Subject: Hydraulic motor for our trimming heads

We build trimming heads for compact tractors in vineyards and sell them through dealers. A belt drives the cutter. We need a small hydraulic motor with a splined shaft, 5,000 a year.

It should displace 8 cm³ a turn and run both ways. We want 11 N m continuously at 100 bar, 15 N m briefly at 140 bar, and 1,950 rpm unloaded on 16 litres a minute. Pressure peaks reach 200 bar. Twin heads run their motors in series, so the return side, and with it the inside of the motor, can stand at 140 bar. The belt pulls the shaft sideways with 1,600 N, 20 mm in front of the mounting face. The oil is mineral, at 30 to 60 °C, filtered to 25 microns. The head works in dust and wet grass.

The machine side is fixed: a through hole for a pilot 31.5 mm across and 5 mm long, three M6 screws on a 45 mm circle, and a hub with the 17 x 14 spline of DIN 5482. The hub needs 13 mm of full-depth teeth, and the shaft may reach 40 mm ahead of the mounting face. Behind that face the motor sits in a guard tube of 70 mm bore, concentric with the pilot, with 120 mm of length before the hoses. They leave to the rear: two G 3/8 working ports and a G 1/8 drain, which some machines leave closed. The arm is light, so please stay under 2.2 kg.

Dealers rebuild these motors on an ordinary bench. They must be able to put one back in time without a setting gauge, and to read the pressure at one working port without opening a hose.

Our dealers compete with imported motors, so we can pay about 130 euros each, delivered and painted.

---

**What the belt and the oil ask**

1. **Ratings.** A displacement of 8.2 cm³ gives 10 MPa x 8.2 cm³ / 2π = 13 N m at 100 bar, so 11 N m needs 84 percent mechanical efficiency. At 140 bar the theory gives 18.3 N m, for 15 asked. Sixteen litres a minute give 1,950 rpm if nothing leaks. The hard cases are the belt's 1,600 N, which bends the shaft once a turn, and 140 bar inside, which pushes the shaft out.

**A motor that fits round its own shaft**

2. **Gear set.** An external gear motor is the first alternative. With ten teeth of module 2, its second gear reaches 20 + 12 = 32 mm from the shaft's axis. The tube leaves 3 mm for wall and clearance. Module 1.5 fits, but needs gears 57 mm wide, and 200 bar would bend their 11 mm cores at about 900 MPa. I choose an orbital set, concentric with the shaft: a four-lobed rotor in a fixed ring of five lobes. Four orbits fill five chambers of 0.41 cm³ each, twenty fillings a turn. The set is 3.5 mm wide and the body 60 mm across.

3. **Solid lobes, no rollers.** Rollers would lower friction but add five precise pieces and their pockets. The price aim decides for solid lobes of radius 11. Their contact pressure is estimated at 1,500 MPa at 100 bar, and up to 1,750 with play. At 140 bar it grows by the root of 1.4, to about 2,070, still to be tested.

**One shaft as output, valve and bearing**

4. **Valve.** A separate disc valve behind the gears would need its own drive and sealing faces. I form the valve on the output shaft as a 30 mm spool. Two ring grooves feed eight slots in turn, and five windows in the housing lead to the chambers. Slots and windows are both 5.8 mm wide.

5. **Bearings.** At the rear, a 30 mm needle bearing in a 37 mm shell would break into the chamber passages, whose inner edges lie at radius 17. At the front it would leave 0.5 mm of wall to port A's passage. The spool therefore runs directly in the honed iron bore, with 0.02 mm of play on diameter. The belt loads the front journal with 3.9 kN, or 11.6 MPa on 30 x 11.1 mm, and the rear with 2.3 kN, or 10.1 MPa on 30 x 7.45. The port windows cut locally into both, so the pressure is higher where the load falls on them.

6. **Shaft strength.** At the spool's shoulder the belt's moment is 1,600 N x 35.5 mm = 57 N m. The section there is 16 mm across with an 8 mm pocket, so the nominal stress is 151 MPa. A sharp corner would multiply that, so the relief has R 1 fillets and a 30 degree run-out. Torsion at the 13.5 mm spline root is only 31 MPa at 15 N m.

7. **Cardan.** The rotor's axis circles 2.5 mm off centre. A cardan with 38 mm between its toothed crowns tilts 3.8 degrees. A 20 mm span would tilt 7.2 degrees and put the load on the tooth ends. The flanks are crowned until they slope 4.5 degrees, so the ends stay free. The 10.2 mm neck carries 15 N m at 72 MPa.

**Holding 140 bar behind a 17 mm shaft**

8. **Thrust.** The pressure pushes the shaft forward with 227 mm² x 14 MPa = 3.2 kN. A bought needle cage takes it through a hardened race. The 28 mm shaft seal goes in from the rear, so the shoulder behind it can only support the race's rim. The race is 5.5 mm thick and twists by about 1 milliradian. At 3 mm it would twist six times as much and load the needles at one end.

9. **Leakage.** With the drain closed, two check balls let leakage out to whichever port has the lower pressure. The seal therefore sees return pressure, not supply pressure.

10. **Clamp.** Of the five places behind the ring's lobes, two carry oil and three take M8 screws of class 12.9. At 28 N m, oiled, each holds about 25 kN. The uneven pattern gives the lone screw 45 percent of the end load. On the 57.8 mm outside of the O-ring grooves that is 16.4 kN at 140 bar and 23.5 kN at 200. Steel washers carry some 450 MPa under the heads, where solid copper would creep. A torque wrench can leave the clamp a quarter short, at 19 kN, and a 200 bar peak would then open the joint and spray oil, which could injure someone. Before release the screws must therefore be tightened further, by torque and angle, to a setting still to be worked out for screws, washers and iron threads and tried on the roundness of the honed bore.

**Ports and rebuilding**

11. **Rear face.** The G 3/8 ports lie 17.8 mm from the axis, with whole seats 23.8 mm across. The drain is at least 21 mm from either. A small plugged hole in the same face reads port A, since the guard tube would cover one in the cover's side. It lies 19.6 mm from that port. The hose fitting's 22 mm hexagon reaches out 12.7 mm, so a gauge adapter up to 13 mm across its corners fits beside it. A channel in the cover's joint face feeds the hole.

12. **Timing.** A notch in the spool and dots on cardan and rotor line up at assembly. Two dowels, not quite opposite each other, let each plate fit one way round once its O-ring groove faces the rear.

**Making 5,000 a year**

- Housing and end cover: cast iron, sand cast and machined, since iron gives both the passages and a running surface. The housing is honed.
- Output shaft: 16MnCr5, forged close to its stepped shape, turned, slotted, splined, broached, case hardened and ground. An undercut at the blind end of the inner spline gives the broach its run-out.
- Cardan: 16MnCr5, turned, hobbed with crowned flanks and case hardened.
- Plates: 16MnCr5, turned, drilled, case hardened and ground on both faces.
- Gear set: wire cutting both profiles after hardening would cost too much for this price. The 100Cr6 ring is broached and only its lobes are induction hardened, so it keeps its shape. The 16MnCr5 rotor is milled small by its expected growth in hardening. The two are paired by measurement for 0.015 mm of play a side.
- Thrust race: 100Cr6, turned, hardened through and ground.
- Bought: seals, O-rings, needle cage, balls, dowels, screws, plugs and washers. There are no cables; the hoses are the customer's.

**Assembly, and a dealer's rebuild**

1. Press the shaft seal in from the rear, the dust seal from the front, and both dowels into the housing.
2. Insert race, needle cage and shaft. Stand the housing shaft down.
3. Fit an O-ring and the distributor plate.
4. Lower the cardan upright, its dot at the spool's notch, and lean it toward the notch.
5. Fit an O-ring, then ring and rotor as a pair, with the rotor's dot in line.
6. Add an O-ring, the intermediate plate, both balls and the last O-ring.
7. Fit the cover, washers and oiled screws, and tighten with a 6 mm key to the setting that replaces 28 N m.
8. Fit both plugs and test both directions.

**Check against the brief**

- Displacement 8 cm³, both directions: met, 8.2 cm³.
- 1,950 rpm unloaded: not yet shown. 16,000 / 8.2 = 1,951 leaves nothing for leakage, so the speed must be measured; a shortfall would need a narrower gear set. Leakage should take about 4 percent at rated torque.
- 11 and 15 N m: torsion met in the shaft and the cardan's neck, with 31 and 72 MPa against a shear yield of about 340 in the core; the efficiency and the contact pressure on lobes and cardan teeth are to be tested.
- 1,600 N side load: to be tested. I estimate a fatigue margin of 1.4 at the relief, for the belt's bending alone. The shaft's 1.5 mm oil hole under the thrust race, at 107 MPa nominal, and the added torsion have yet to be calculated. The journals run at 3 m/s and depend on their oil film.
- 140 bar inside: to be tested. The seal is rated for it, but its life at full speed isn't proven, nor is the needle cage's. In series, 200 bar peaks can reach the seal too: its maker must confirm them, or a stronger seal be chosen.
- 200 bar peaks: not met at 28 N m. The lone screw keeps only 1.5 kN in hand, less than the scatter of its tightening. To be tested at the new setting.
- Oil and filtering: mineral oil at 30 to 60 °C suits the NBR seals, good to about 100 °C. The journals' film at 60 °C must be worked out, and wear of the fine clearances is to be tested.
- Dust and wet: dust seal and paint provided; to be tested.
- Pilot, M6 pattern, spline and port threads: met in nominal size, 31.5 x 5 mm, three on 45 mm, B17 x 14, two G 3/8 and one G 1/8.
- Full-depth teeth 13 mm: met, 14.4 behind the tip's chamfer. Shaft within 40 mm: met, 35.2.
- Tube 70 mm: met, 60. Length 120 mm: met, 107.3 over the gauge plug.
- Mass 2.2 kg: met, about 1.97.
- Rebuilding without a gauge: met by the marks. Changing the shaft seal still means stripping the motor.
- Pressure reading: met at port A, from the rear, with the motor in its guard tube and the hoses on.
- 130 euros: not costed; quotes for 5,000 a year, with paint and delivery, are needed before release. The shared shaft and valve, plain journals, solid lobes and unground profiles serve it.

The motor has no brake, and a loaded shaft creeps with the ports shut. The head's manual must tell people to block the cutter before they work on it.

One change isn't in the model yet: it lacks the new screw setting.

design.py (build123d, millimetres) builds the pieces and their assembly, and ends with product, the parts list, where each made piece names the folder of its shop programs. Its other words: bodies: what moves as one, the first standing still; joins: how the copies of a body hold; joints: a tree, each at 0 in the pose drawn; holds_by: the pair that keeps a setting, or hand, or load; stops: copies that meet at the end of a range; couples: gears, screws, belts and cables; order: each copy with the way it comes from, and how far; show: about six seconds of the product at work; stands: false if it is held, hung or bolted down; mounted: what a wall, door or bench holds; planet: wheels on a carrier; yearly: how many are made in a year; spec: the ratings, loads, sizes and flows of such a product; turn: leaves its place by turning; drives: what moves each axis.

FILE: design.py
"""Miniature hydraulic orbital motor, 8 cm3 a turn, with a splined shaft and rear ports.

Every piece has the motor's axis as its Z, running from the shaft toward the rear.
Angles about that axis count from the far side over the top: 90 is up, 180 the near side.
"""

from math import acos, asin, atan2, cos, degrees, hypot, radians, sin, sqrt, tan

from build123d import *


# Body; lengths count from the mounting face
BODY_D = 60
BODY_L = 104.3
HOUSING_L = 55
BAND_Z = 45  # the housing is a tenth thinner ahead of this step
FRONT_D = 59.9
BAND_LINE = 0.25  # depth of the 60 degree vee that marks that step
SEAM_CHAMFER = 0.3
FRONT_CHAMFER = (1.1, 0.7)  # radial, axial
REAR_CHAMFER = 0.3
PLATE_T = 5
GEAR_W = 3.5
GEAR_Z = HOUSING_L + PLATE_T
INTERMEDIATE_Z = GEAR_Z + GEAR_W
COVER_Z = INTERMEDIATE_Z + PLATE_T
COVER_L = BODY_L - COVER_Z
LEAD_IN = 0.4  # at bores, spigots and tapped mouths
EDGE = 0.3  # at pockets and counterbores
DRILL_POINT = 118

# Mounting face: pilot 31.5 and three M6 on a 45 circle
PILOT_D = 31.5
PILOT_L = 5
PILOT_CHAMFER = (1, 0.6)  # radial, axial
PILOT_RELIEF = (0.3, 0.5)  # deep, wide
MOUNT_R = 22.5
MOUNT_ANGLES = (90, 210, 330)
MOUNT_THREAD = dict(d=6, pitch=1, depth=12, drill=5, drilled=14)  # 10 of full thread

# Seals and thrust bearing: bore, outside, width
DUST_SEAL = (17, 23, 5)
DUST_LIP = ((8.9, 1.2), (9.15, 1.2), (9.45, 0))  # radius, height above the pilot
DUST_LIP_L = 1.7
SHAFT_SEAL = (17, 28, 5.5)
RACE = (18, 29.98, 5.5)  # thick enough to stay flat under the needles; the bore centres it clear of the shaft
RACE_EDGE = 0.1  # its rim is only just broken, since it bears there
CAGE = (17.1, 29.7, 2)  # AXK 1730, guided at its rim by the honed bore
NEEDLES, NEEDLE_L = 20, 3.8
DUST_WALL, SEAL_WALL = 1.2, 2  # of the cases
LIP_GRIP = 0.35  # how far the free lips stand inside the shaft
THROAT_D = 18
DUST_FLOOR_Z = DUST_SEAL[2] - DUST_LIP_L - PILOT_L
SEAL_Z, SEAL_CORNER_R = 2.2, 0.8  # the round corner eases the neck behind the pilot
SEAL_CHAMFER = 0.6  # clears that corner
SEAL_LEAD_IN = (0.2, 0.6)  # of its seat: radial, axial
SEAL_FREE = 0.3  # between seal and race
RACE_Z = SEAL_Z + SHAFT_SEAL[2] + SEAL_FREE  # a shoulder of the housing, which takes all the shaft's thrust
CAGE_Z = RACE_Z + RACE[2]
SHOULDER_Z = CAGE_Z + CAGE[2]

# Output shaft, with the spline B17 x 14 of DIN 5482
SHAFT_OUT = 35.2
SHAFT_D = 16.5
TIP_CHAMFER = 0.6
LAND_D = SHAFT_SEAL[0]
LAND_RAMP = (-7.2, -6.7)
LAND_RELIEF = (0.5, 2.5)  # deep, wide; it sinks the shoulder's fillet clear of the needle cage
RELIEF_FILLET, RELIEF_SLOPE = 1, 30  # ground round, since a side load bends the shaft to and fro there at each turn
CENTRE_D = 4  # 60 degree centre hole
SPLINE = dict(module=1.6, teeth=9, pressure_angle=30, thickness=3.22, root_d=13.5)  # the teeth are 0.1 thinner than the spaces of an A17 x 14 hub
SPLINE_FILLET = 0.8
SPLINE_L = 15
RUN_OUT_R = 9

# Spool valve
BORE_D = 30
SPOOL_D = BORE_D - 0.02
END_FLOAT = 0.15
SPOOL_END_Z = HOUSING_L - END_FLOAT
BORE_RELIEF = (30.6, 1.5)  # run-out of the hone, at the race's shoulder: diameter, width
GROOVE_Z = (29, 45)  # middles of the ring grooves for ports A and B; journals of 11 and 7.5 are left outside them
GROOVE_W, GROOVE_D = 4, 23.5
WINDOW_Z = sum(GROOVE_Z) / 2
WINDOW_D = 5.8  # windows and slots have one width
WINDOW_SLANT = 50  # windows are drilled through the mouth of the bore
FEED_Z, FEED_SLANTS = (26.8, 46.2), (40, 60)  # the windows to the ring grooves keep clear of the other port's slots
SLOT_FLOOR_R = 12.5
SLOT_END_R = 8
SLOT_PAST = 4  # how far a slot runs past the middle of the windows
OIL_HOLE_D, OIL_HOLE_Z = 1.5, RACE_Z + RACE[2] / 2  # from the hollow spool through the race's bore to the needle cage, clear of the relief

# Gear set: four orbits fill five chambers of 0.41 cm3 each, 8.2 cm3 a turn; at 100 bar that is 13 N m before friction
ROTOR_LOBES = 4
RING_LOBES = ROTOR_LOBES + 1
ECCENTRICITY = 2.5
LOBE_CIRCLE_R, LOBE_R = 26.8, 11  # broad lobes keep their contact pressure to 1500 MPa at 100 bar
RING_ROOT_R = 21.3
# the rotor, a small even disc, is finish milled small by its growth in the quench, and takes only a thin case; then they are paired by measurement
ROTOR_PLAY = 0.015  # a side
ROTOR_W = GEAR_W - 0.02
ROTOR_ANGLE = 90  # where the rotor stands in its orbit, one lobe deep in a chamber
CHAMBER_ANGLES = [ROTOR_ANGLE + k * 360 / RING_LOBES for k in range(RING_LOBES)]
LOBE_ANGLES = [a + 180 / RING_LOBES for a in CHAMBER_ANGLES]
CHAMBER_WAY_R, CHAMBER_WAY_D = 19.5, 5
# Timing: that lobe lines up with the land between a slot of A and a slot of B
SLOT_PITCH = 360 / ROTOR_LOBES
SLOT_ANGLES = (ROTOR_ANGLE - SLOT_PITCH / 4, ROTOR_ANGLE + SLOT_PITCH / 4)
TIMING_NOTCH_D = 3  # marks that land in the spool's mouth, in sight through the distributor plate
DOT_D, DOT_DEPTH = 1.6, 0.2  # timing dots
CARDAN_DOT_R, ROTOR_DOT_R = 4, 10  # on the cardan's tail, and on that lobe

# Behind the five lobes: two oil ways and three screws
STACK_R = 22
WAY_ANGLES = (LOBE_ANGLES[0], LOBE_ANGLES[2])  # ports A and B
SCREW_ANGLES = (LOBE_ANGLES[1], LOBE_ANGLES[3], LOBE_ANGLES[4])
WAY_D = 6
SCREW_HOLE_D = 8.4  # ISO 273, fine
# Class 12.9, oiled and tightened to 28 N m: 25 kN each, and 450 MPa on the steel washers. The lone screw takes 45 percent of the end load:
# 16.4 kN with 140 bar on all that lies inside the O-rings, 23.5 kN with 200 bar
SCREW_L, SCREW_HEAD_D, SCREW_HEAD_H, SCREW_KEY = 40, 13, 8, 6  # ISO 4762 M8 x 40
SCREW_THREAD = dict(d=8, pitch=1.25, depth=14.5, drill=6.8, drilled=18.5)
SCREW_WASHER = (8.2, 11.9, 1)
SCREW_SINK_D = 13.5
SCREW_ENGAGED = 12
SCREW_SEAT_Z = HOUSING_L - SCREW_ENGAGED + SCREW_L - SCREW_WASHER[2]
O_RING = (54, 1.5)
O_GROOVE = (53.8, 57.8, 1.15)  # inside, outside, depth
VENT_W, VENT_DEPTH = 1.6, 0.4  # from each O-ring to the screw holes, and so to the drain: no joint stands at working pressure
VENT_ENDS = (STACK_R + 3, sum(O_GROOVE[:2]) / 4)

# Two dowels centre and clock the stack; they are unevenly spaced, so each plate fits one way only
DOWEL_D, DOWEL_L, DOWEL_END = 3, 24, 0.3  # ISO 2338
DOWEL_R, DOWEL_ASIDE = 23.8, 19  # degrees beside the oil ways
DOWELS = [(DOWEL_R, WAY_ANGLES[0] - DOWEL_ASIDE), (DOWEL_R, WAY_ANGLES[1] + DOWEL_ASIDE)]
DOWEL_SEAT = dict(d=DOWEL_D - 0.005, depth=6, drill=2.8, drilled=7)  # reamed in the housing: a press light enough for cast iron
DOWEL_FIT_D, DOWEL_HOLE_D = 3.02, 3.1  # reamed in the gear ring; drilled in the plates and the cover
DOWEL_HOLE_L = 5.5  # in the cover

# Cardan shaft and its two inner splines; thickness is that of a tooth of the cardan, on the pitch circle
INNER = dict(module=1, teeth=12, pressure_angle=25, thickness=2.1, minor_d=12.2, major_d=15)
BACKLASH = 0.1  # of both inner splines, whose teeth are 1 thick at their tips; the tilt takes up 0.04 of it
INNER_Z = (21, 27.5)  # in the output shaft
UNDERCUT_D, UNDERCUT_W = 15.5, 2  # the broach runs out into it, and its chips fall free
UNDERCUT_Z = INNER_Z[0] - UNDERCUT_W
HOLLOW_D = 15.5  # of the spool
PLATE_HOLE_D = 16  # of the distributor plate
POCKET_D = 8  # for the cardan's nose
CARDAN_L = 54
CARDAN_SPAN = 38  # from crown to crown
CROWN_D, CROWN_SHIFT = 14.6, 0.7  # short, shifted teeth with thick roots
CROWN_ROOT_D = INNER["module"] * (INNER["teeth"] - 2.5 + 2 * CROWN_SHIFT)
CROWN_W = (4, 2.1)  # front, rear; the rear crown runs between the two plates and touches neither
CROWNING_R, CROWNING_SLOPE = 10, 4.5  # along the tooth each flank is an arc, whose ends slope more than the cardan tilts
CROWNING_L = CROWNING_R * tan(radians(CROWNING_SLOPE))  # half the length of that arc
CROWN_SIDES = (1, 2.1, 0.15)  # cones ahead of and behind the front crown, and ahead of the rear one
CARDAN_TAIL, TAIL_FLAT_R = 1.55, 1  # the tail stops on the middle of the intermediate plate
NOSE_FLOAT = 0.12  # the ball of the nose stops on the floor of its pocket
NECK_D, NOSE_D = 10.2, 5
NOSE_CENTRE_D = 1.6
CARDAN_NOSE = CARDAN_L - CARDAN_SPAN - CARDAN_TAIL
NOSE_BALL_R = hypot(CARDAN_NOSE, NOSE_CENTRE_D / 2)
CARDAN_TILT = degrees(asin(ECCENTRICITY / CARDAN_SPAN))
CARDAN_Z = GEAR_Z + GEAR_W / 2 - CARDAN_SPAN * cos(radians(CARDAN_TILT))
POCKET_Z = round(CARDAN_Z - NOSE_BALL_R - NOSE_FLOAT, 2)

# Check valves, which let leakage out to the port with the lower pressure
BALL_D = 4.76
GALLERY_W, GALLERY_DEPTH = 3.2, 0.6  # a ring groove toward the rotor, whose opening always leaves most of it bare
CHECK_R = (PLATE_HOLE_D - GALLERY_W) / 2  # both seats and the drain hole lie in that groove
CHECK_SEAT_D, CHECK_SEAT_Z = 3, 1.4
CHECK_POCKET_D = 5.4
CHANNEL_W, CHANNEL_DEPTH = 4.8, 1.3  # from each ball to its port

# End cover: working ports G 3/8 and drain G 1/8 of ISO 1179-1; a thread's depth is that of the tap, two pitches past the full thread
PORT_R = 17.8  # the turned rear face is their seat, whole for 23.8 across
PORT_ANGLES = [a - 15 for a in WAY_ANGLES]  # 21 or more from the drain, so the hexagons of all three studs pass each other
PORT_THREAD = dict(d=16.662, pitch=1.337, depth=15, drill=15.081, drilled=17.1)  # 12 of full thread
PORT_WAY_R, PORT_WAY_D = 21.3, 8
PORT_WAY_L = COVER_L - PORT_THREAD["drilled"] + 0.3
DRAIN_THREAD = dict(d=9.728, pitch=0.907, depth=10, drill=8.8, drilled=12)  # 8 of full thread
DRAIN_R, DRAIN_ANGLE = 7.5, 0
DRAIN_WAY_D, DRAIN_CHANNEL_W = 3, 3.2
DRAIN_SINK = (15, 1)  # the standard's seat
DRAIN_PROUD = 1.1
DRAIN_WASHER = (9.9, 12.5, 0.5)
DRAIN_PLUG = dict(head_d=12.6, head_h=DRAIN_SINK[1] + DRAIN_PROUD - DRAIN_WASHER[2], length=8, key=5)
GAUGE_R, GAUGE_ANGLE = 23.8, 165  # gauge point of port A, 19.6 from that port, so an adapter 13 across its corners passes the hexagon of its stud
GAUGE_WAY_D, GAUGE_CHANNEL_W = 3, 3.2
GAUGE_THREAD = dict(d=6, pitch=0.75, depth=8.3, drill=5.3, drilled=10)
GAUGE_PLUG = dict(head_d=11.3, head_h=2, length=8, key=3)
GAUGE_WASHER = (6.2, 10, 1)
NOTCH_W, NOTCH_L, NOTCH_DRAFT, NOTCH_FILLET = 8.3, 3.1, 10, 0.8  # clocks the cover in its fixtures
NOTCH_LIP = 0.3
NOTCH_R = 30.5  # from the axis to the notch's centre


def polar(r, angle, z=None):
    x, y = r * cos(radians(angle)), r * sin(radians(angle))
    return (x, y) if z is None else (x, y, z)


def point_length(d, angle=DRILL_POINT):
    """Height of the cone that a drill leaves."""
    return d / 2 / tan(radians(angle / 2))


def half_section(points, plane=Plane.XZ):
    """The sketch of a turned shape, from (radius, z) corners."""
    with BuildSketch(plane) as section:
        Polygon(*points, align=None)
    return section.sketch


def bore(at, along, wall):
    """Cuts a round hole whose wall runs through (radius, depth) corners."""
    way = Plane(at, z_dir=along)
    through = Plane(at, x_dir=way.x_dir, z_dir=-way.y_dir)
    corners = [(0, wall[0][1]), *wall] + ([(0, wall[-1][1])] if wall[-1][0] else [])
    revolve(half_section(corners, through), Axis(at, along), mode=Mode.SUBTRACT)


def drilled(d, depth):
    return [(d / 2, 0), (d / 2, depth), (0, depth + point_length(d))]


def tapped(thread, below=0, flat=False):
    """The wall of a tapped or reamed hole with a chamfered mouth, starting that far below the face."""
    r, core, end = thread["d"] / 2, thread["drill"] / 2, thread["drilled"]
    wall = [(r + LEAD_IN / 2, 0), (r, LEAD_IN / 2), (r, thread["depth"]), (core, thread["depth"]), (core, end)]
    return [(x, below + z) for x, z in wall + ([] if flat else [(0, end + point_length(2 * core))])]


def sunk(d, depth, edge=0):
    return [(d / 2 + edge, 0), (d / 2, edge), (d / 2, depth)][not edge:]


def countersunk(d, edge=0):
    """A 90 degree cone, which chamfers a hole of diameter d by that edge."""
    return [(d / 2 + edge, 0), (0, d / 2 + edge)]


def base_radius(toothing):
    return toothing["module"] * toothing["teeth"] / 2 * cos(radians(toothing["pressure_angle"]))


def tooth_half_angle(r, toothing, backlash=0):
    """Half the angle that an involute tooth, widened by the backlash, covers at radius r."""
    alpha, at_r = radians(toothing["pressure_angle"]), acos(min(base_radius(toothing) / r, 1))
    on_pitch = (toothing["thickness"] + backlash) / (toothing["module"] * toothing["teeth"])
    return degrees(on_pitch + tan(alpha) - alpha - tan(at_r) + at_r)


def toothed_arcs(root_r, tip_r, backlash=0):
    """The cardan's toothing as arcs of three points, four to a tooth; a gap lies on +X."""
    flank = [(r, tooth_half_angle(r, INNER, backlash)) for r in (root_r, (root_r + tip_r) / 2, tip_r)]
    pitch, arcs = 360 / INNER["teeth"], []
    for middle in ((k + 0.5) * pitch for k in range(INNER["teeth"])):
        rise = [polar(r, middle - a) for r, a in flank]
        fall = [polar(r, middle + a) for r, a in reversed(flank)]
        root = [polar(root_r, middle + a) for a in (flank[0][1], pitch / 2, pitch - flank[0][1])]
        arcs += [rise, [rise[-1], polar(tip_r, middle), fall[0]], fall, root]
    return arcs


def arc_outline(arcs, z=0):
    with BuildSketch(Plane.XY.offset(z)) as outline:
        with BuildLine():
            for points in arcs:
                ThreePointArc(*points)
        make_face()
    return outline.sketch


def inner_spline(z):
    return arc_outline(toothed_arcs(INNER["minor_d"] / 2, INNER["major_d"] / 2, BACKLASH), z)


def ring_arcs():
    """The gear ring's opening: five round lobes, joined by root arcs that are tangent to them."""
    half, reach = 180 / RING_LOBES, RING_ROOT_R + LOBE_R
    root_centre = (reach**2 - LOBE_CIRCLE_R**2) / (2 * (reach - LOBE_CIRCLE_R * cos(radians(half))))
    lobe, root = Vector(polar(LOBE_CIRCLE_R, half)), Vector(root_centre, 0)
    meet = lobe + (root - lobe).normalized() * LOBE_R
    r, a = meet.length, degrees(atan2(meet.Y, meet.X))
    arcs = []
    for chamber in CHAMBER_ANGLES:
        arcs.append([polar(r, chamber - a), polar(RING_ROOT_R, chamber), polar(r, chamber + a)])
        arcs.append([polar(r, chamber + a), polar(LOBE_CIRCLE_R - LOBE_R, chamber + half), polar(r, chamber + 2 * half - a)])
    return arcs


def rotor_point(t):
    """The trochoid that the lobes' centres trace on the rotor, offset by a lobe's radius; a tip lies on +X."""
    slow, fast = Vector(polar(LOBE_CIRCLE_R, t)), Vector(polar(ECCENTRICITY, RING_LOBES * t))
    point = slow + fast - (slow + fast * RING_LOBES).normalized() * (LOBE_R + ROTOR_PLAY)
    return point.X, point.Y


def o_ring_groove(face_z):
    """Face groove for an O-ring 54 x 1.5, vented to the three screw holes."""
    inside, outside, depth = O_GROOVE
    corners = [(inside / 2, face_z), (inside / 2, face_z - depth), (outside / 2, face_z - depth), (outside / 2, face_z)]
    revolve(half_section(corners), Axis.Z, mode=Mode.SUBTRACT)
    extrude(channels([(*[polar(r, a) for r in VENT_ENDS], VENT_W) for a in SCREW_ANGLES], face_z), -VENT_DEPTH, mode=Mode.SUBTRACT)


def channels(runs, z=0):
    """The sketch of milled channels, each from its start, end and width."""
    with BuildSketch(Plane.XY.offset(z)) as sketch:
        for start, end, width in runs:
            SlotArc(Edge.make_line(start, end), width)
    return sketch.sketch


def stack_holes(dowel_d=DOWEL_HOLE_D):
    """The screws, the oil ways and the dowels pass through every plate."""
    with Locations(*[polar(STACK_R, a) for a in SCREW_ANGLES]):
        Hole(SCREW_HOLE_D / 2)
    with Locations(*[polar(STACK_R, a) for a in WAY_ANGLES]):
        Hole(WAY_D / 2)
    with Locations(*[polar(*at) for at in DOWELS]):
        Hole(dowel_d / 2)


def dowel_lead_ins():
    """Chamfers the dowel holes in the face at z = 0, which meets the dowels first."""
    for at in DOWELS:
        bore(polar(*at, 0), (0, 0, 1), countersunk(DOWEL_HOLE_D, LEAD_IN))


# Each passage of the housing: angle, radius, diameter, its window's place in the bore, the window's slant
PASSAGES = [(a, CHAMBER_WAY_R, CHAMBER_WAY_D, WINDOW_Z, WINDOW_SLANT) for a in CHAMBER_ANGLES]
PASSAGES += [(a, STACK_R, WAY_D, z, slant) for a, z, slant in zip(WAY_ANGLES, FEED_Z, FEED_SLANTS)]


def passage_depth(r, window_z, slant):
    """From the rear face to where the slanted hole meets the passage."""
    return round(HOUSING_L - window_z + (r - BORE_D / 2) / tan(radians(slant)) + 1)


def window_hole(angle, r, window_z, slant):
    """Start, direction and depth of the slanted hole from the bore to a passage."""
    along = Vector(polar(sin(radians(slant)), angle, -cos(radians(slant))))
    before = WINDOW_D / 2 / tan(radians(slant)) + 0.5
    start = Vector(polar(BORE_D / 2, angle, window_z)) - along * before
    return start, along, round(before + (r - BORE_D / 2) / sin(radians(slant)) - 0.5, 1)


HOUSING_FRONT = [
    (PILOT_D / 2 - PILOT_CHAMFER[0], -PILOT_L),
    (PILOT_D / 2, PILOT_CHAMFER[1] - PILOT_L),
    (PILOT_D / 2, 0),
    (FRONT_D / 2 - FRONT_CHAMFER[0], 0),
    (FRONT_D / 2, FRONT_CHAMFER[1]),
    (FRONT_D / 2, BAND_Z),
]
HOUSING_BAND = [(BODY_D / 2, BAND_Z), (BODY_D / 2, HOUSING_L - SEAM_CHAMFER), (BODY_D / 2 - SEAM_CHAMFER, HOUSING_L)]
HOUSING_BORE = [
    (BORE_D / 2 + LEAD_IN, HOUSING_L),
    (BORE_D / 2, HOUSING_L - LEAD_IN),
    (BORE_D / 2, RACE_Z),
    (SHAFT_SEAL[1] / 2 + SEAL_LEAD_IN[0], RACE_Z),
    (SHAFT_SEAL[1] / 2, RACE_Z - SEAL_LEAD_IN[1]),
    (SHAFT_SEAL[1] / 2, SEAL_Z),
    (THROAT_D / 2, SEAL_Z),
]
HOUSING_NOSE = [
    (THROAT_D / 2, DUST_FLOOR_Z),
    (DUST_SEAL[1] / 2, DUST_FLOOR_Z),
    (DUST_SEAL[1] / 2, 1.5 * LEAD_IN - PILOT_L),
    (DUST_SEAL[1] / 2 + 0.75 * LEAD_IN, -PILOT_L),
]


def ring_cut(inner_r, outer_r, z, width):
    """A turned groove."""
    corners = [(inner_r, z), (outer_r, z), (outer_r, z + width), (inner_r, z + width)]
    revolve(half_section(corners), Axis.Z, mode=Mode.SUBTRACT)


def make_housing():
    """Pilot, seal seats and honed bore, with five passages to the chambers and two oil ways; z = 0 is the mounting face."""
    with BuildPart() as housing:
        with BuildSketch(Plane.XZ) as section:
            Polygon(*HOUSING_FRONT, *HOUSING_BAND, *HOUSING_BORE, *HOUSING_NOSE, align=None)
            fillet(section.vertices().sort_by_distance((SHAFT_SEAL[1] / 2, SEAL_Z, 0))[0], SEAL_CORNER_R)
        revolve(axis=Axis.Z)
        ring_cut(PILOT_D / 2 - PILOT_RELIEF[0], BODY_D, -PILOT_RELIEF[1], PILOT_RELIEF[1])
        vee_r, spread = BODY_D / 2 - BAND_LINE, tan(radians(30))
        revolve(half_section([(vee_r, BAND_Z), (vee_r + 1, BAND_Z - spread), (vee_r + 1, BAND_Z + spread)]), Axis.Z, mode=Mode.SUBTRACT)
        ring_cut(BORE_D / 2 - 1, BORE_RELIEF[0] / 2, RACE_Z, BORE_RELIEF[1])
        o_ring_groove(HOUSING_L)
        for angle in MOUNT_ANGLES:
            bore(polar(MOUNT_R, angle, 0), (0, 0, 1), tapped(MOUNT_THREAD))
        for angle in SCREW_ANGLES:
            bore(polar(STACK_R, angle, HOUSING_L), (0, 0, -1), tapped(SCREW_THREAD))
        for at in DOWELS:
            bore(polar(*at, HOUSING_L), (0, 0, -1), tapped(DOWEL_SEAT))
        for angle, r, d, window_z, slant in PASSAGES:
            bore(polar(r, angle, HOUSING_L), (0, 0, -1), drilled(d, passage_depth(r, window_z, slant)))
            start, along, depth = window_hole(angle, r, window_z, slant)
            bore(start, along, drilled(WINDOW_D, depth))
    return housing.part


RELIEF_Z = SHOULDER_Z - LAND_RELIEF[1]
RELIEF_FLOOR = [(LAND_D / 2 - LAND_RELIEF[0], z) for z in (RELIEF_Z + LAND_RELIEF[0] / tan(radians(RELIEF_SLOPE)), SHOULDER_Z)]
SHAFT_FRONT = [
    (SHAFT_D / 2 - TIP_CHAMFER, -SHAFT_OUT),
    (SHAFT_D / 2, TIP_CHAMFER - SHAFT_OUT),
    (SHAFT_D / 2, LAND_RAMP[0]),
    (LAND_D / 2, LAND_RAMP[1]),
    (LAND_D / 2, RELIEF_Z),
    *RELIEF_FLOOR,
    (SPOOL_D / 2 - LEAD_IN, SHOULDER_Z),
    (SPOOL_D / 2, SHOULDER_Z + LEAD_IN),
    (SPOOL_D / 2, SPOOL_END_Z - LEAD_IN),
    (SPOOL_D / 2 - LEAD_IN, SPOOL_END_Z),
]
SHAFT_HOLLOW = [
    (HOLLOW_D / 2 + LEAD_IN, SPOOL_END_Z),
    (HOLLOW_D / 2, SPOOL_END_Z - LEAD_IN),
    (HOLLOW_D / 2, INNER_Z[1] + point_length(HOLLOW_D - INNER["minor_d"])),
    (INNER["minor_d"] / 2, INNER_Z[1]),
    (INNER["minor_d"] / 2, INNER_Z[0]),
    (UNDERCUT_D / 2, INNER_Z[0]),
    (UNDERCUT_D / 2, UNDERCUT_Z),
    (INNER["minor_d"] / 2, UNDERCUT_Z),
    (POCKET_D / 2, UNDERCUT_Z - point_length(INNER["minor_d"] - POCKET_D)),
    (POCKET_D / 2, POCKET_Z),
    (0, POCKET_Z),
]
SHAFT_CENTRE = [(0, point_length(CENTRE_D, 60) - SHAFT_OUT), (CENTRE_D / 2, -SHAFT_OUT)]
SHAFT_TURN = SLOT_ANGLES[0]  # the shaft's own +X is a slot of A
SPLINE_GAP_ANGLE = (180 + 180 / SPLINE["teeth"] - SHAFT_TURN) % (360 / SPLINE["teeth"])
TIMING_ANGLE = ROTOR_ANGLE - SHAFT_TURN
INNER_ANGLE = TIMING_ANGLE % (360 / INNER["teeth"])


def spline_gap():
    """The section of one gap of the outer spline, on +X, drawn a little past the tips."""
    root_r, tip_r = SPLINE["root_d"] / 2, SHAFT_D / 2 + 0.2
    flank = [polar(r, 180 / SPLINE["teeth"] - tooth_half_angle(r, SPLINE)) for r in (root_r, (root_r + tip_r) / 2, tip_r)]
    other = [(x, -y) for x, y in flank]
    with BuildSketch(Plane.XY.offset(SPLINE_L - SHAFT_OUT)) as gap:
        with BuildLine():
            ThreePointArc(*flank)
            ThreePointArc(*other)
            Line(other[0], flank[0])
            Polyline(flank[-1], (tip_r + 1, flank[-1][1]), (tip_r + 1, other[-1][1]), other[-1])
        make_face()
        fillet(gap.vertices().group_by(Axis.X)[0], SPLINE_FILLET)
    return gap.sketch


def slot_ends(side):
    """Where the two round ends of a valve slot have their centres; side 0 branches from groove A, 1 from B. It leaves the journal whole."""
    way = (1, -1)[side]
    run_out = sqrt(SLOT_END_R**2 - (SLOT_END_R + SLOT_FLOOR_R - BORE_D / 2) ** 2)
    return round(GROOVE_Z[side] + way * (run_out - GROOVE_W / 2), 1), round(WINDOW_Z + way * (SLOT_PAST - run_out), 1)


def make_output_shaft():
    """Spline, seal land and hollow valve spool in one piece; z = 0 lies in the mounting face."""
    with BuildPart() as groove:
        extrude(spline_gap(), SPLINE_L + 1, dir=(0, 0, -1))
        revolve(spline_gap(), Axis((SPLINE["root_d"] / 2 + RUN_OUT_R, 0, SPLINE_L - SHAFT_OUT), (0, 1, 0)), 60)
    with BuildPart() as shaft:
        with BuildSketch(Plane.XZ) as section:
            Polygon(*SHAFT_FRONT, *SHAFT_HOLLOW, *SHAFT_CENTRE, align=None)
            fillet([section.vertices().sort_by_distance((*corner, 0))[0] for corner in RELIEF_FLOOR], RELIEF_FILLET)
        revolve(axis=Axis.Z)
        with PolarLocations(0, SPLINE["teeth"], SPLINE_GAP_ANGLE):
            add(groove.part, mode=Mode.SUBTRACT)
        for side, z in enumerate(GROOVE_Z):
            ring_cut(GROOVE_D / 2, BORE_D, z - GROOVE_W / 2, GROOVE_W)
            ends = slot_ends(side)
            for k in range(ROTOR_LOBES):
                with BuildSketch(Plane.XZ.rotated((0, 0, SLOT_ANGLES[side] - SHAFT_TURN + k * SLOT_PITCH))):
                    with Locations((SLOT_FLOOR_R + SLOT_END_R, sum(ends) / 2)):
                        SlotCenterToCenter(abs(ends[1] - ends[0]), 2 * SLOT_END_R, rotation=90)
                extrude(amount=WINDOW_D / 2, both=True, mode=Mode.SUBTRACT)
        extrude(inner_spline(INNER_Z[0]).rotate(Axis.Z, INNER_ANGLE), HOUSING_L / 2, dir=(0, 0, 1), mode=Mode.SUBTRACT)
        bore((0, LAND_D / 2 + 1, OIL_HOLE_Z), (0, -1, 0), sunk(OIL_HOLE_D, LAND_D / 2))
        bore(polar(HOLLOW_D / 2, TIMING_ANGLE, SPOOL_END_Z), (0, 0, -1), countersunk(TIMING_NOTCH_D))
    return shaft.part


CROWN_Z = (0, CARDAN_SPAN)


def crown_edge_r(width):
    """The tips lie on a ball."""
    return sqrt((CROWN_D / 2) ** 2 - (width / 2) ** 2)


def cardan_outline():
    """From the nose to the tail, as runs of corners; a ball-shaped arc joins each run to the next."""
    front, rear = CROWN_W[0] / 2, CROWN_W[1] / 2
    front_r, rear_r = (crown_edge_r(width) for width in CROWN_W)
    mouth_z, nose_z = -CARDAN_NOSE, -sqrt(NOSE_BALL_R**2 - (NOSE_D / 2) ** 2)
    return [
        [(0, mouth_z + point_length(NOSE_CENTRE_D, 60)), (NOSE_CENTRE_D / 2, mouth_z)],
        [(NOSE_D / 2, nose_z), (NOSE_D / 2, -front - CROWN_SIDES[0]), (front_r, -front)],
        [(front_r, front), (NECK_D / 2, front + CROWN_SIDES[1]), (NECK_D / 2, CARDAN_SPAN - rear - CROWN_SIDES[2]), (rear_r, CARDAN_SPAN - rear)],
        [(rear_r, CARDAN_SPAN + rear), (TAIL_FLAT_R, CARDAN_SPAN + CARDAN_TAIL), (0, CARDAN_SPAN + CARDAN_TAIL)],
    ]


def flank_relief(along):
    """How far a crowned flank has fallen back on the pitch circle, that far from the middle of the tooth."""
    on_arc = min(abs(along), CROWNING_L)
    return on_arc**2 / (2 * CROWNING_R) + (abs(along) - on_arc) * tan(radians(CROWNING_SLOPE))


def crown_gap(along):
    """The section of one gap between crowned teeth, drawn a little past the tips."""
    root_r, tip_r = CROWN_ROOT_D / 2, CROWN_D / 2 + 0.1
    flank = [polar(r, 180 / INNER["teeth"] - tooth_half_angle(r, INNER, -2 * flank_relief(along))) for r in (root_r, (root_r + tip_r) / 2, tip_r)]
    other = [(x, -y) for x, y in flank]
    return arc_outline([flank, [flank[-1], (tip_r + 0.5, 0), other[-1]], other[::-1], [other[0], (root_r, 0), flank[0]]], along)


CROWN_REACH = CROWN_W[0] / 2 + max(CROWN_SIDES)  # from a crown's middle to where its gaps have run out
CARDAN_DOT = (CARDAN_DOT_R, 0, CARDAN_SPAN + CARDAN_TAIL)


def make_cardan_shaft():
    """Passes the rotor's turn, but not its orbit, to the output shaft; z = 0 is the middle of the front crown."""
    runs = cardan_outline()
    with BuildPart() as gap:
        for stations in ((-CROWN_REACH, -CROWNING_L), (-CROWNING_L, 0, CROWNING_L), (CROWNING_L, CROWN_REACH)):
            loft([crown_gap(along) for along in stations])
    with BuildPart() as cardan:
        with BuildSketch(Plane.XZ):
            with BuildLine():
                for run in runs:
                    Polyline(*run)
                for before, after, ball_r in zip(runs, runs[1:], (NOSE_BALL_R, CROWN_D / 2, CROWN_D / 2)):
                    RadiusArc(before[-1], after[0], -ball_r)
                Line(runs[-1][-1], runs[0][0])
            make_face()
        revolve(axis=Axis.Z)
        with Locations(*[(0, 0, z) for z in CROWN_Z]), PolarLocations(0, INNER["teeth"]):
            add(gap.part, mode=Mode.SUBTRACT)
        bore(CARDAN_DOT, (0, 0, -1), drilled(DOT_D, 2 * DOT_DEPTH))
    return cardan.part


DISTRIBUTOR_RIM = [(BODY_D / 2 - SEAM_CHAMFER, 0), (BODY_D / 2, SEAM_CHAMFER), (BODY_D / 2, PLATE_T)]


def make_distributor_plate():
    """Stops the spool, and leads each passage of the housing into its chamber."""
    with BuildPart() as plate:
        revolve(half_section([(PLATE_HOLE_D / 2, LEAD_IN), (PLATE_HOLE_D / 2 + LEAD_IN, 0), *DISTRIBUTOR_RIM, (PLATE_HOLE_D / 2, PLATE_T)]), Axis.Z)
        o_ring_groove(PLATE_T)
        stack_holes()
        dowel_lead_ins()
        with PolarLocations(CHAMBER_WAY_R, RING_LOBES, CHAMBER_ANGLES[0]):
            Hole(CHAMBER_WAY_D / 2)
    return plate.part


def make_gear_ring():
    """The fixed half of the gear set."""
    with BuildPart() as ring:
        with BuildSketch():
            Circle(BODY_D / 2)
            add(arc_outline(ring_arcs()), mode=Mode.SUBTRACT)
        extrude(amount=GEAR_W)
        o_ring_groove(GEAR_W)
        stack_holes(DOWEL_FIT_D)
        dowel_lead_ins()
    return ring.part


def make_rotor():
    """Rolls round inside the ring, and seals against all five lobes. Its lobes have sharp edges, since a chamfer would leak."""
    with BuildPart() as rotor:
        with BuildSketch():
            with BuildLine():
                Spline(*[rotor_point(t) for t in range(0, 360, 3)], periodic=True)
            make_face()
            add(inner_spline(0), mode=Mode.SUBTRACT)
        extrude(amount=ROTOR_W)
        bore((0, 0, 0), (0, 0, 1), countersunk(INNER["minor_d"], EDGE))
        bore((ROTOR_DOT_R, 0, ROTOR_W), (0, 0, -1), drilled(DOT_D, DOT_DEPTH))
    return rotor.part


CHECK_POCKET_DEPTH = PLATE_T - CHECK_SEAT_Z - point_length(CHECK_POCKET_D - CHECK_SEAT_D)
BALL_Z = INTERMEDIATE_Z + CHECK_SEAT_Z + sqrt(BALL_D**2 - CHECK_SEAT_D**2) / 2
BALL_LIFT = COVER_Z + CHANNEL_DEPTH - BALL_Z - BALL_D / 2


def make_intermediate_plate():
    """Closes the chambers at the rear, gathers the leakage, and seats the two check balls."""
    with BuildPart() as plate:
        with BuildSketch():
            Circle(BODY_D / 2)
        extrude(amount=PLATE_T)
        o_ring_groove(PLATE_T)
        stack_holes()
        dowel_lead_ins()
        ring_cut(CHECK_R - GALLERY_W / 2, CHECK_R + GALLERY_W / 2, 0, GALLERY_DEPTH)
        with Locations(polar(CHECK_R, DRAIN_ANGLE)):
            Hole(DRAIN_WAY_D / 2)
        for angle in WAY_ANGLES:
            bore(polar(CHECK_R, angle, PLATE_T), (0, 0, -1), sunk(CHECK_POCKET_D, CHECK_POCKET_DEPTH, EDGE) + [(CHECK_SEAT_D / 2, PLATE_T - CHECK_SEAT_Z)])
            with Locations(polar(CHECK_R, angle)):
                Hole(CHECK_SEAT_D / 2)
    return plate.part


COVER_RIM = [(BODY_D / 2, 0), (BODY_D / 2, COVER_L - REAR_CHAMFER), (BODY_D / 2 - REAR_CHAMFER, COVER_L)]
SCREW_SINK_DEPTH = BODY_L - SCREW_SEAT_Z
CHANNELS = [(polar(PORT_WAY_R, a), polar(CHECK_R, a), CHANNEL_W) for a in WAY_ANGLES]
CHANNELS += [(polar(STACK_R, SCREW_ANGLES[1]), polar(CHECK_R, DRAIN_ANGLE), DRAIN_CHANNEL_W)]  # vents the screw holes to the drain
CHANNELS += [(polar(PORT_WAY_R, WAY_ANGLES[0]), polar(GAUGE_R, GAUGE_ANGLE), GAUGE_CHANNEL_W)]  # leads port A to its gauge point


def notch(past):
    """The drafted, round-cornered notch in the cover's rear edge, drawn that far past the rear face."""
    slope = tan(radians(NOTCH_DRAFT))
    with BuildPart() as cone:
        with Locations((-NOTCH_R, 0, COVER_L - NOTCH_L)):
            Cone(NOTCH_W / 2 - NOTCH_L * slope, NOTCH_W / 2 + past * slope, NOTCH_L + past, align=(Align.CENTER, Align.CENTER, Align.MIN))
        fillet(cone.faces().sort_by(Axis.Z)[0].edges(), NOTCH_FILLET)
    return cone.part


def make_end_cover():
    """Working ports, drain and gauge point; z = 0 is its joint face."""
    down = (0, 0, -1)
    with BuildPart() as cover:
        revolve(half_section([(0, 0), *COVER_RIM, (0, COVER_L)]), Axis.Z)
        add(notch(1), mode=Mode.SUBTRACT)
        bore((-NOTCH_R, 0, COVER_L), down, [(NOTCH_W / 2 + NOTCH_LIP, 0), (NOTCH_W / 2 + NOTCH_LIP - 1, 1)])
        with Locations(*[polar(STACK_R, a, COVER_L) for a in SCREW_ANGLES]):
            CounterBoreHole(SCREW_HOLE_D / 2, SCREW_SINK_D / 2, SCREW_SINK_DEPTH)
        for angle in SCREW_ANGLES:
            bore(polar(STACK_R, angle, COVER_L), down, [(SCREW_SINK_D / 2 + EDGE, 0), (SCREW_SINK_D / 2 - EDGE, 2 * EDGE)])
        for port, way in zip(PORT_ANGLES, WAY_ANGLES):
            bore(polar(PORT_R, port, COVER_L), down, tapped(PORT_THREAD, flat=True))
            bore(polar(PORT_WAY_R, way, 0), (0, 0, 1), drilled(PORT_WAY_D, PORT_WAY_L))
        extrude(channels(CHANNELS), CHANNEL_DEPTH, mode=Mode.SUBTRACT)
        bore(polar(DRAIN_R, DRAIN_ANGLE, COVER_L), down, sunk(*DRAIN_SINK) + tapped(DRAIN_THREAD, DRAIN_SINK[1]))
        with Locations(polar(CHECK_R, DRAIN_ANGLE)):
            Hole(DRAIN_WAY_D / 2)
        for at in DOWELS:
            bore(polar(*at, 0), (0, 0, 1), drilled(DOWEL_HOLE_D, DOWEL_HOLE_L))
        dowel_lead_ins()
        bore(polar(GAUGE_R, GAUGE_ANGLE, COVER_L), down, tapped(GAUGE_THREAD))
        with Locations(polar(GAUGE_R, GAUGE_ANGLE)):
            Hole(GAUGE_WAY_D / 2)
    return cover.part


def make_thrust_race():
    """Raceway of the needles. It goes in after the shaft seal, bridges its seat and takes the thrust to the housing's shoulder, either way round."""
    inside, outside, thickness = RACE
    with BuildPart() as race:
        with BuildSketch():
            Circle(outside / 2)
            Circle(inside / 2, mode=Mode.SUBTRACT)
        extrude(amount=thickness)
        mouths, rims = race.edges().filter_by(GeomType.CIRCLE).group_by(SortBy.RADIUS)
        chamfer(rims, RACE_EDGE)
        chamfer(mouths, EDGE)
    return race.part


def make_dust_seal():
    """Steel-cased wiper; z = 0 is the face that lies level with the pilot."""
    lip, outside, back = DUST_SEAL[0] / 2, DUST_SEAL[1] / 2, DUST_SEAL[2] - DUST_LIP_L
    corners = [(lip, -DUST_LIP_L), *[(r, -h) for r, h in DUST_LIP], (outside, 0), (outside, back - LEAD_IN), (outside - LEAD_IN, back)]
    corners += [(outside - DUST_WALL, back), (outside - DUST_WALL, DUST_WALL), (lip + DUST_WALL / 2, DUST_WALL), (lip - LIP_GRIP, -DUST_LIP_L / 2)]
    with BuildPart() as seal:
        revolve(half_section(corners), Axis.Z)
    return seal.part


def make_shaft_seal():
    """Pressure seal, open toward the oil; its steel case is drawn in one with the rubber"""
    shaft, outside, width = SHAFT_SEAL[0] / 2, SHAFT_SEAL[1] / 2, SHAFT_SEAL[2]
    heel, lip_end = shaft + LEAD_IN / 2, width - SEAL_WALL / 2
    case = [(heel, 0), (outside - SEAL_CHAMFER, 0), (outside, SEAL_CHAMFER), (outside, width), (outside - SEAL_WALL, width), (outside - SEAL_WALL, SEAL_WALL)]
    lip = [(shaft + SEAL_WALL, SEAL_WALL), (heel + SEAL_WALL / 2, lip_end), (shaft + LEAD_IN, lip_end), (shaft - LIP_GRIP, width - SEAL_WALL), (heel, SEAL_WALL)]
    corners = case + lip
    with BuildPart() as seal:
        revolve(half_section(corners), Axis.Z)
    return seal.part


def make_washer(inside, outside, thickness):
    with BuildPart() as washer:
        with BuildSketch():
            Circle(outside / 2)
            Circle(inside / 2, mode=Mode.SUBTRACT)
        extrude(amount=thickness)
    return washer.part


def make_needle_cage():
    inside, outside, needle_d = CAGE
    with BuildPart() as cage:
        with BuildSketch(Plane.XY.offset(needle_d / 2)):
            Circle(outside / 2)
            Circle(inside / 2, mode=Mode.SUBTRACT)
        extrude(amount=needle_d / 3, both=True)
        with Locations((0, 0, needle_d / 2)), PolarLocations((inside + outside) / 4, NEEDLES):
            Cylinder(needle_d / 2, NEEDLE_L, rotation=(0, 90, 0))
    return cage.part


def make_o_ring():
    with BuildPart() as ring:
        Torus(sum(O_RING) / 2, O_RING[1] / 2)
    return ring.part


def make_check_ball():
    with BuildPart() as ball:
        Sphere(BALL_D / 2)
    return ball.part


def make_dowel():
    with BuildPart() as dowel:
        Cylinder(DOWEL_D / 2, DOWEL_L, align=(Align.CENTER, Align.CENTER, Align.MIN))
        chamfer(dowel.edges().filter_by(GeomType.CIRCLE), DOWEL_END)
    return dowel.part


def make_socket_head(d, head_d, head_h, length, key, edge, socket):
    """A screw or screw plug with a hexagon socket; z = 0 is under the head."""
    r, tip = d / 2, 0.075 * d
    corners = [(0, -length), (r - tip, -length), (r, tip - length), (r, 0), (head_d / 2, 0), (head_d / 2, head_h - edge), (head_d / 2 - edge, head_h), (0, head_h)]
    with BuildPart() as screw:
        revolve(half_section(corners), Axis.Z)
        with BuildSketch(Plane.XY.offset(head_h)):
            RegularPolygon(key / 2, 6, major_radius=False)
        extrude(amount=-socket, mode=Mode.SUBTRACT)
        mouth = 0.62 * key
        bore((0, 0, head_h), (0, 0, -1), [(mouth, 0), (0.48 * key, 0.1 * key), (0.48 * key, socket), (0, socket + point_length(key))])
    return screw.part


def make_screw():
    return make_socket_head(SCREW_THREAD["d"], SCREW_HEAD_D, SCREW_HEAD_H, SCREW_L, SCREW_KEY, edge=0.7, socket=4.4)


def make_drain_plug():
    return make_socket_head(DRAIN_THREAD["d"], **DRAIN_PLUG, edge=0.2, socket=5)

def make_gauge_plug():
    return make_socket_head(GAUGE_THREAD["d"], **GAUGE_PLUG, edge=0.1, socket=2.5)


AXIS_HEIGHT = BODY_D / 2
MOTOR = Pos(0, 0, AXIS_HEIGHT) * Plane.YZ.location


def place(z, r=0, angle=0):
    return MOTOR * Pos(polar(r, angle, z))


def spot(z, r=0, angle=0):
    return list(place(z, r, angle).position)


DRAIN_Z = BODY_L - DRAIN_SINK[1]
CARDAN_PLACE = place(CARDAN_Z) * Rot(Z=ROTOR_ANGLE) * Rot(Y=CARDAN_TILT)

if __name__ == "__main__":
    o_ring, ball, dowel, screw, washer = make_o_ring(), make_check_ball(), make_dowel(), make_screw(), make_washer(*SCREW_WASHER)
    assembly = Compound(children=[
        place(0) * make_housing(),  # Housing-1
        place(0) * Rot(Z=SHAFT_TURN) * make_output_shaft(),  # Output shaft-1
        CARDAN_PLACE * make_cardan_shaft(),  # Cardan shaft-1
        place(HOUSING_L) * make_distributor_plate(),  # Distributor plate-1
        place(GEAR_Z) * make_gear_ring(),  # Gear ring-1
        place(GEAR_Z + (GEAR_W - ROTOR_W) / 2, ECCENTRICITY, ROTOR_ANGLE) * Rot(Z=ROTOR_ANGLE) * make_rotor(),  # Rotor-1
        place(INTERMEDIATE_Z) * make_intermediate_plate(),  # Intermediate plate-1
        place(COVER_Z) * make_end_cover(),  # End cover-1
        place(-PILOT_L) * make_dust_seal(),  # Dust seal-1
        place(SEAL_Z) * make_shaft_seal(),  # Shaft seal-1
        place(RACE_Z) * make_thrust_race(),  # Thrust race-1
        place(CAGE_Z) * make_needle_cage(),  # Needle cage-1
        *[place(z - O_GROOVE[2] / 2) * o_ring for z in (HOUSING_L, GEAR_Z, INTERMEDIATE_Z, COVER_Z)],  # O-ring
        *[place(BALL_Z, CHECK_R, a) * ball for a in WAY_ANGLES],  # Check ball
        *[place(HOUSING_L - DOWEL_SEAT["depth"], *at) * dowel for at in DOWELS],  # Dowel
        *[place(SCREW_SEAT_Z, STACK_R, a) * washer for a in SCREW_ANGLES],  # Sealing washer
        *[place(SCREW_SEAT_Z + SCREW_WASHER[2], STACK_R, a) * screw for a in SCREW_ANGLES],  # Screw
        place(DRAIN_Z, DRAIN_R, DRAIN_ANGLE) * make_washer(*DRAIN_WASHER),  # Drain washer-1
        place(DRAIN_Z + DRAIN_WASHER[2], DRAIN_R, DRAIN_ANGLE) * make_drain_plug(),  # Drain plug-1
        place(BODY_L, GAUGE_R, GAUGE_ANGLE) * make_washer(*GAUGE_WASHER),  # Gauge washer-1
        place(BODY_L + GAUGE_WASHER[2], GAUGE_R, GAUGE_ANGLE) * make_gauge_plug(),  # Gauge plug-1
    ])

PAINT, BRIGHT = "#3a3d3e paint", "steel"
REARWARD, FORWARD = [1, 0, 0], [-1, 0, 0]


def plug_thread(thread, plug):
    return [{"male": True, "d": thread["d"], "pitch": thread["pitch"], "from": [0, 0, 0], "to": [0, 0, -plug["length"]]}]


def from_rear(*copies, travel):
    return {"put": list(copies), "from": REARWARD, "travel": travel}


product = {
    "name": "Hydraulic orbital motor, 8 cm3",
    "yearly": 5000,
    "pieces": {
        "Housing": {"folder": "housing", "material": "cast iron", "finish": PAINT, "inside": "cast iron"},
        "Output shaft": {"folder": "output_shaft", "material": "case-hardening steel 16MnCr5", "finish": BRIGHT},
        "Cardan shaft": {"folder": "cardan_shaft", "material": "case-hardening steel 16MnCr5", "finish": BRIGHT},
        "Distributor plate": {"folder": "distributor_plate", "material": "case-hardening steel 16MnCr5", "finish": PAINT, "inside": BRIGHT},
        "Gear ring": {"folder": "gear_ring", "material": "bearing steel 100Cr6", "finish": PAINT, "inside": BRIGHT},
        "Rotor": {"folder": "rotor", "material": "case-hardening steel 16MnCr5", "finish": BRIGHT},
        "Intermediate plate": {"folder": "intermediate_plate", "material": "case-hardening steel 16MnCr5", "finish": PAINT, "inside": BRIGHT},
        "End cover": {"folder": "end_cover", "material": "cast iron", "finish": PAINT},
        "Thrust race": {"folder": "thrust_race", "material": "bearing steel 100Cr6", "finish": BRIGHT},
        "Dust seal": {"bought": "steel-cased dust seal 17 x 23 x 5, NBR", "material": "rubber NBR", "finish": BRIGHT, "grams": 2},
        "Shaft seal": {"bought": "steel-cased pressure shaft seal 17 x 28 x 5.5, NBR, 140 bar", "material": "rubber NBR", "finish": "black rubber", "grams": 6},
        "Needle cage": {"bought": "needle thrust bearing AXK 1730, 17 x 30 x 2", "material": "bearing steel 100Cr6", "finish": BRIGHT, "grams": 4},
        "O-ring": {"bought": "ORING 54x1.5", "material": "rubber NBR"},
        "Check ball": {"bought": "BALL 4.76"},
        "Sealing washer": {"bought": "steel sealing washer 8.2 x 11.9 x 1, 300 HV, copper plated", "material": "steel", "finish": "copper", "grams": 0.5},
        "Dowel": {"bought": "ISO2338 3x24"},
        "Screw": {"bought": "ISO4762 M8x40 12.9", "finish": "blackened steel"},
        "Drain washer": {"bought": "copper sealing washer 9.9 x 12.5 x 0.5", "material": "copper", "finish": "copper", "grams": 0.2},
        "Drain plug": {"bought": "screw plug G1/8 with 5 mm hexagon socket", "material": "steel", "finish": BRIGHT, "grams": 5, "threads": plug_thread(DRAIN_THREAD, DRAIN_PLUG)},
        "Gauge washer": {"bought": "copper sealing washer 6.2 x 10 x 1", "material": "copper", "finish": "copper", "grams": 0.4},
        "Gauge plug": {"bought": "screw plug M6x0.75 with 3 mm hexagon socket", "material": "steel", "finish": BRIGHT, "grams": 2.5, "threads": plug_thread(GAUGE_THREAD, GAUGE_PLUG)},
    },
    "bodies": {
        "frame": ["Housing-1"],
        "shaft": ["Output shaft-1"],
        "orbit": ["Needle cage-1"],
        "rotor": ["Rotor-1"],
        "cardan": ["Cardan shaft-1"],
        "ball A": ["Check ball-1"],
        "ball B": ["Check ball-2"],
    },
    "joins": [["Dust seal-1", "Housing-1", "press"], ["Shaft seal-1", "Housing-1", "press"], ["Dowel-1", "Housing-1", "press"], ["Dowel-2", "Housing-1", "press"]],
    "joints": [
        {"name": "output", "type": "hinge", "on": "frame", "moves": "shaft", "at": spot(WINDOW_Z), "axis": REARWARD},
        {"name": "orbit", "type": "hinge", "on": "frame", "moves": "orbit", "at": spot(GEAR_Z + GEAR_W / 2), "axis": REARWARD},
        {"name": "rotor", "type": "hinge", "on": "orbit", "moves": "rotor", "at": spot(GEAR_Z + GEAR_W / 2, ECCENTRICITY, ROTOR_ANGLE), "axis": REARWARD},
        {"name": "cardan", "type": "hinge", "on": "orbit", "moves": "cardan", "at": spot(CARDAN_Z), "axis": list(Plane(CARDAN_PLACE).z_dir)},
        *[{"name": f"check {port}", "type": "slide", "on": "frame", "moves": f"ball {port}", "at": spot(BALL_Z, CHECK_R, angle), "axis": REARWARD, "range": [0, BALL_LIFT], "holds_by": "load"}
          for port, angle in zip("AB", WAY_ANGLES)],
    ],
    "stops": [{"joint": f"check {port}", "at": at, "between": [f"Check ball-{n}", stop]}
              for n, port in enumerate("AB", 1) for at, stop in ((0, "Intermediate plate-1"), (BALL_LIFT, "End cover-1"))],
    # The force runs the other way: oil pushes the rotor round its orbit, the ring turns it back a quarter turn an orbit,
    # and the cardan passes that turn one to one. The first couple is the sum of this chain, not a gear in the spline
    "couples": [
        {"follows": "orbit", "drive": "output", "ratio": -ROTOR_LOBES, "between": ["Cardan shaft-1", "Output shaft-1"]},
        {"follows": "rotor", "drive": "orbit", "ratio": -RING_LOBES / ROTOR_LOBES, "between": ["Rotor-1", "Gear ring-1"], "planet": True},
        {"follows": "cardan", "drive": "rotor", "ratio": 1, "between": ["Cardan shaft-1", "Rotor-1"]},
    ],
    # No electrics: a pump outside gives 16 litres a minute at 100 bar to port A or B, and its valve stops and reverses the motor.
    # The speed is that without load; at rated torque, leakage past lobes, faces and spool takes some 4 percent of it
    "drives": [{"joint": "output", "by": ["Gear ring-1", "Rotor-1"], "rated": 11, "peak": 15, "speed": 11700}],
    "order": [
        {"put": ["Housing-1"]},
        from_rear("Shaft seal-1", travel=60),
        {"put": ["Dust seal-1"], "from": FORWARD, "travel": 10},
        from_rear("Dowel-1", "Dowel-2", travel=10),
        from_rear("Thrust race-1", travel=70),
        from_rear("Needle cage-1", travel=75),
        from_rear("Output shaft-1", travel=115),
        from_rear("O-ring-1", travel=25),
        from_rear("Distributor plate-1", travel=30),
        # Upright through the plate onto its nose, its dot at the spool's notch; then leant toward the notch
        {**from_rear("Cardan shaft-1", travel=150), "turn": {"at": spot(CARDAN_Z), "axis": [0, 1, 0], "angle": CARDAN_TILT}},
        from_rear("O-ring-2", travel=185),
        {"group": "gear set", "steps": [{"put": ["Gear ring-1"]}, from_rear("Rotor-1", travel=10)]},
        from_rear("@gear set", travel=215),  # the rotor's dot in line with the cardan's
        from_rear("O-ring-3", travel=240),
        from_rear("Intermediate plate-1", travel=255),
        from_rear("Check ball-1", "Check ball-2", travel=280),
        from_rear("O-ring-4", travel=285),
        from_rear("End cover-1", travel=300),
        from_rear("Sealing washer-1", "Sealing washer-2", "Sealing washer-3", travel=335),
        from_rear("Screw-1", "Screw-2", "Screw-3", travel=385),  # oiled, 28 N m
        from_rear("Drain washer-1", travel=315),
        from_rear("Drain plug-1", travel=330),
        from_rear("Gauge washer-1", travel=315),
        from_rear("Gauge plug-1", travel=330),
    ],
    "show": [
        {"move": {"check B": BALL_LIFT}, "seconds": 0.2},
        {"move": {"output": 600}, "seconds": 3.4, "steady": True},
        {"move": {"check A": BALL_LIFT, "check B": 0}, "seconds": 0.3},
        {"move": {"output": 240}, "seconds": 2.1, "steady": True},
    ],
    "stands": False,
    "mounted": ["Housing-1"],
    "spec": {
        "size": [SHAFT_OUT + BODY_L + GAUGE_WASHER[2] + GAUGE_PLUG["head_h"], BODY_D, BODY_D],
        "grams": 1965,
        "mates": [["End cover-1", "G3/8"], ["End cover-1", "G1/8"], ["Housing-1", "M6"], ["Housing-1", "PCD 45"]],
        "loads": [
            {"joint": "output", "newton_metres": 15},
            {"on": "Output shaft-1", "newtons": 1600, "way": [0, 0, -1], "at": spot(SPLINE_L - SHAFT_OUT)},
            *[{"in": copy, "bar": 200} for copy in ("Housing-1", "Distributor plate-1", "Gear ring-1", "Intermediate plate-1", "End cover-1")],
        ],
        "flows": [
            {"of": "hydraulic oil", "bar": 140, "in": spot(BODY_L - 2, PORT_R, PORT_ANGLES[0]), "out": spot(GEAR_Z + GEAR_W / 2, CHAMBER_WAY_R, CHAMBER_ANGLES[1]), "open": {"output": 0}, "shut": {"output": SLOT_PITCH / 2}, "bore": 2},
            {"of": "hydraulic oil", "bar": 140, "in": spot(GEAR_Z + GEAR_W / 2, CHAMBER_WAY_R, CHAMBER_ANGLES[4]), "out": spot(BODY_L - 2, PORT_R, PORT_ANGLES[1]), "open": {"output": 0}, "shut": {"output": SLOT_PITCH / 2}, "bore": 2},
        ],
    },
}
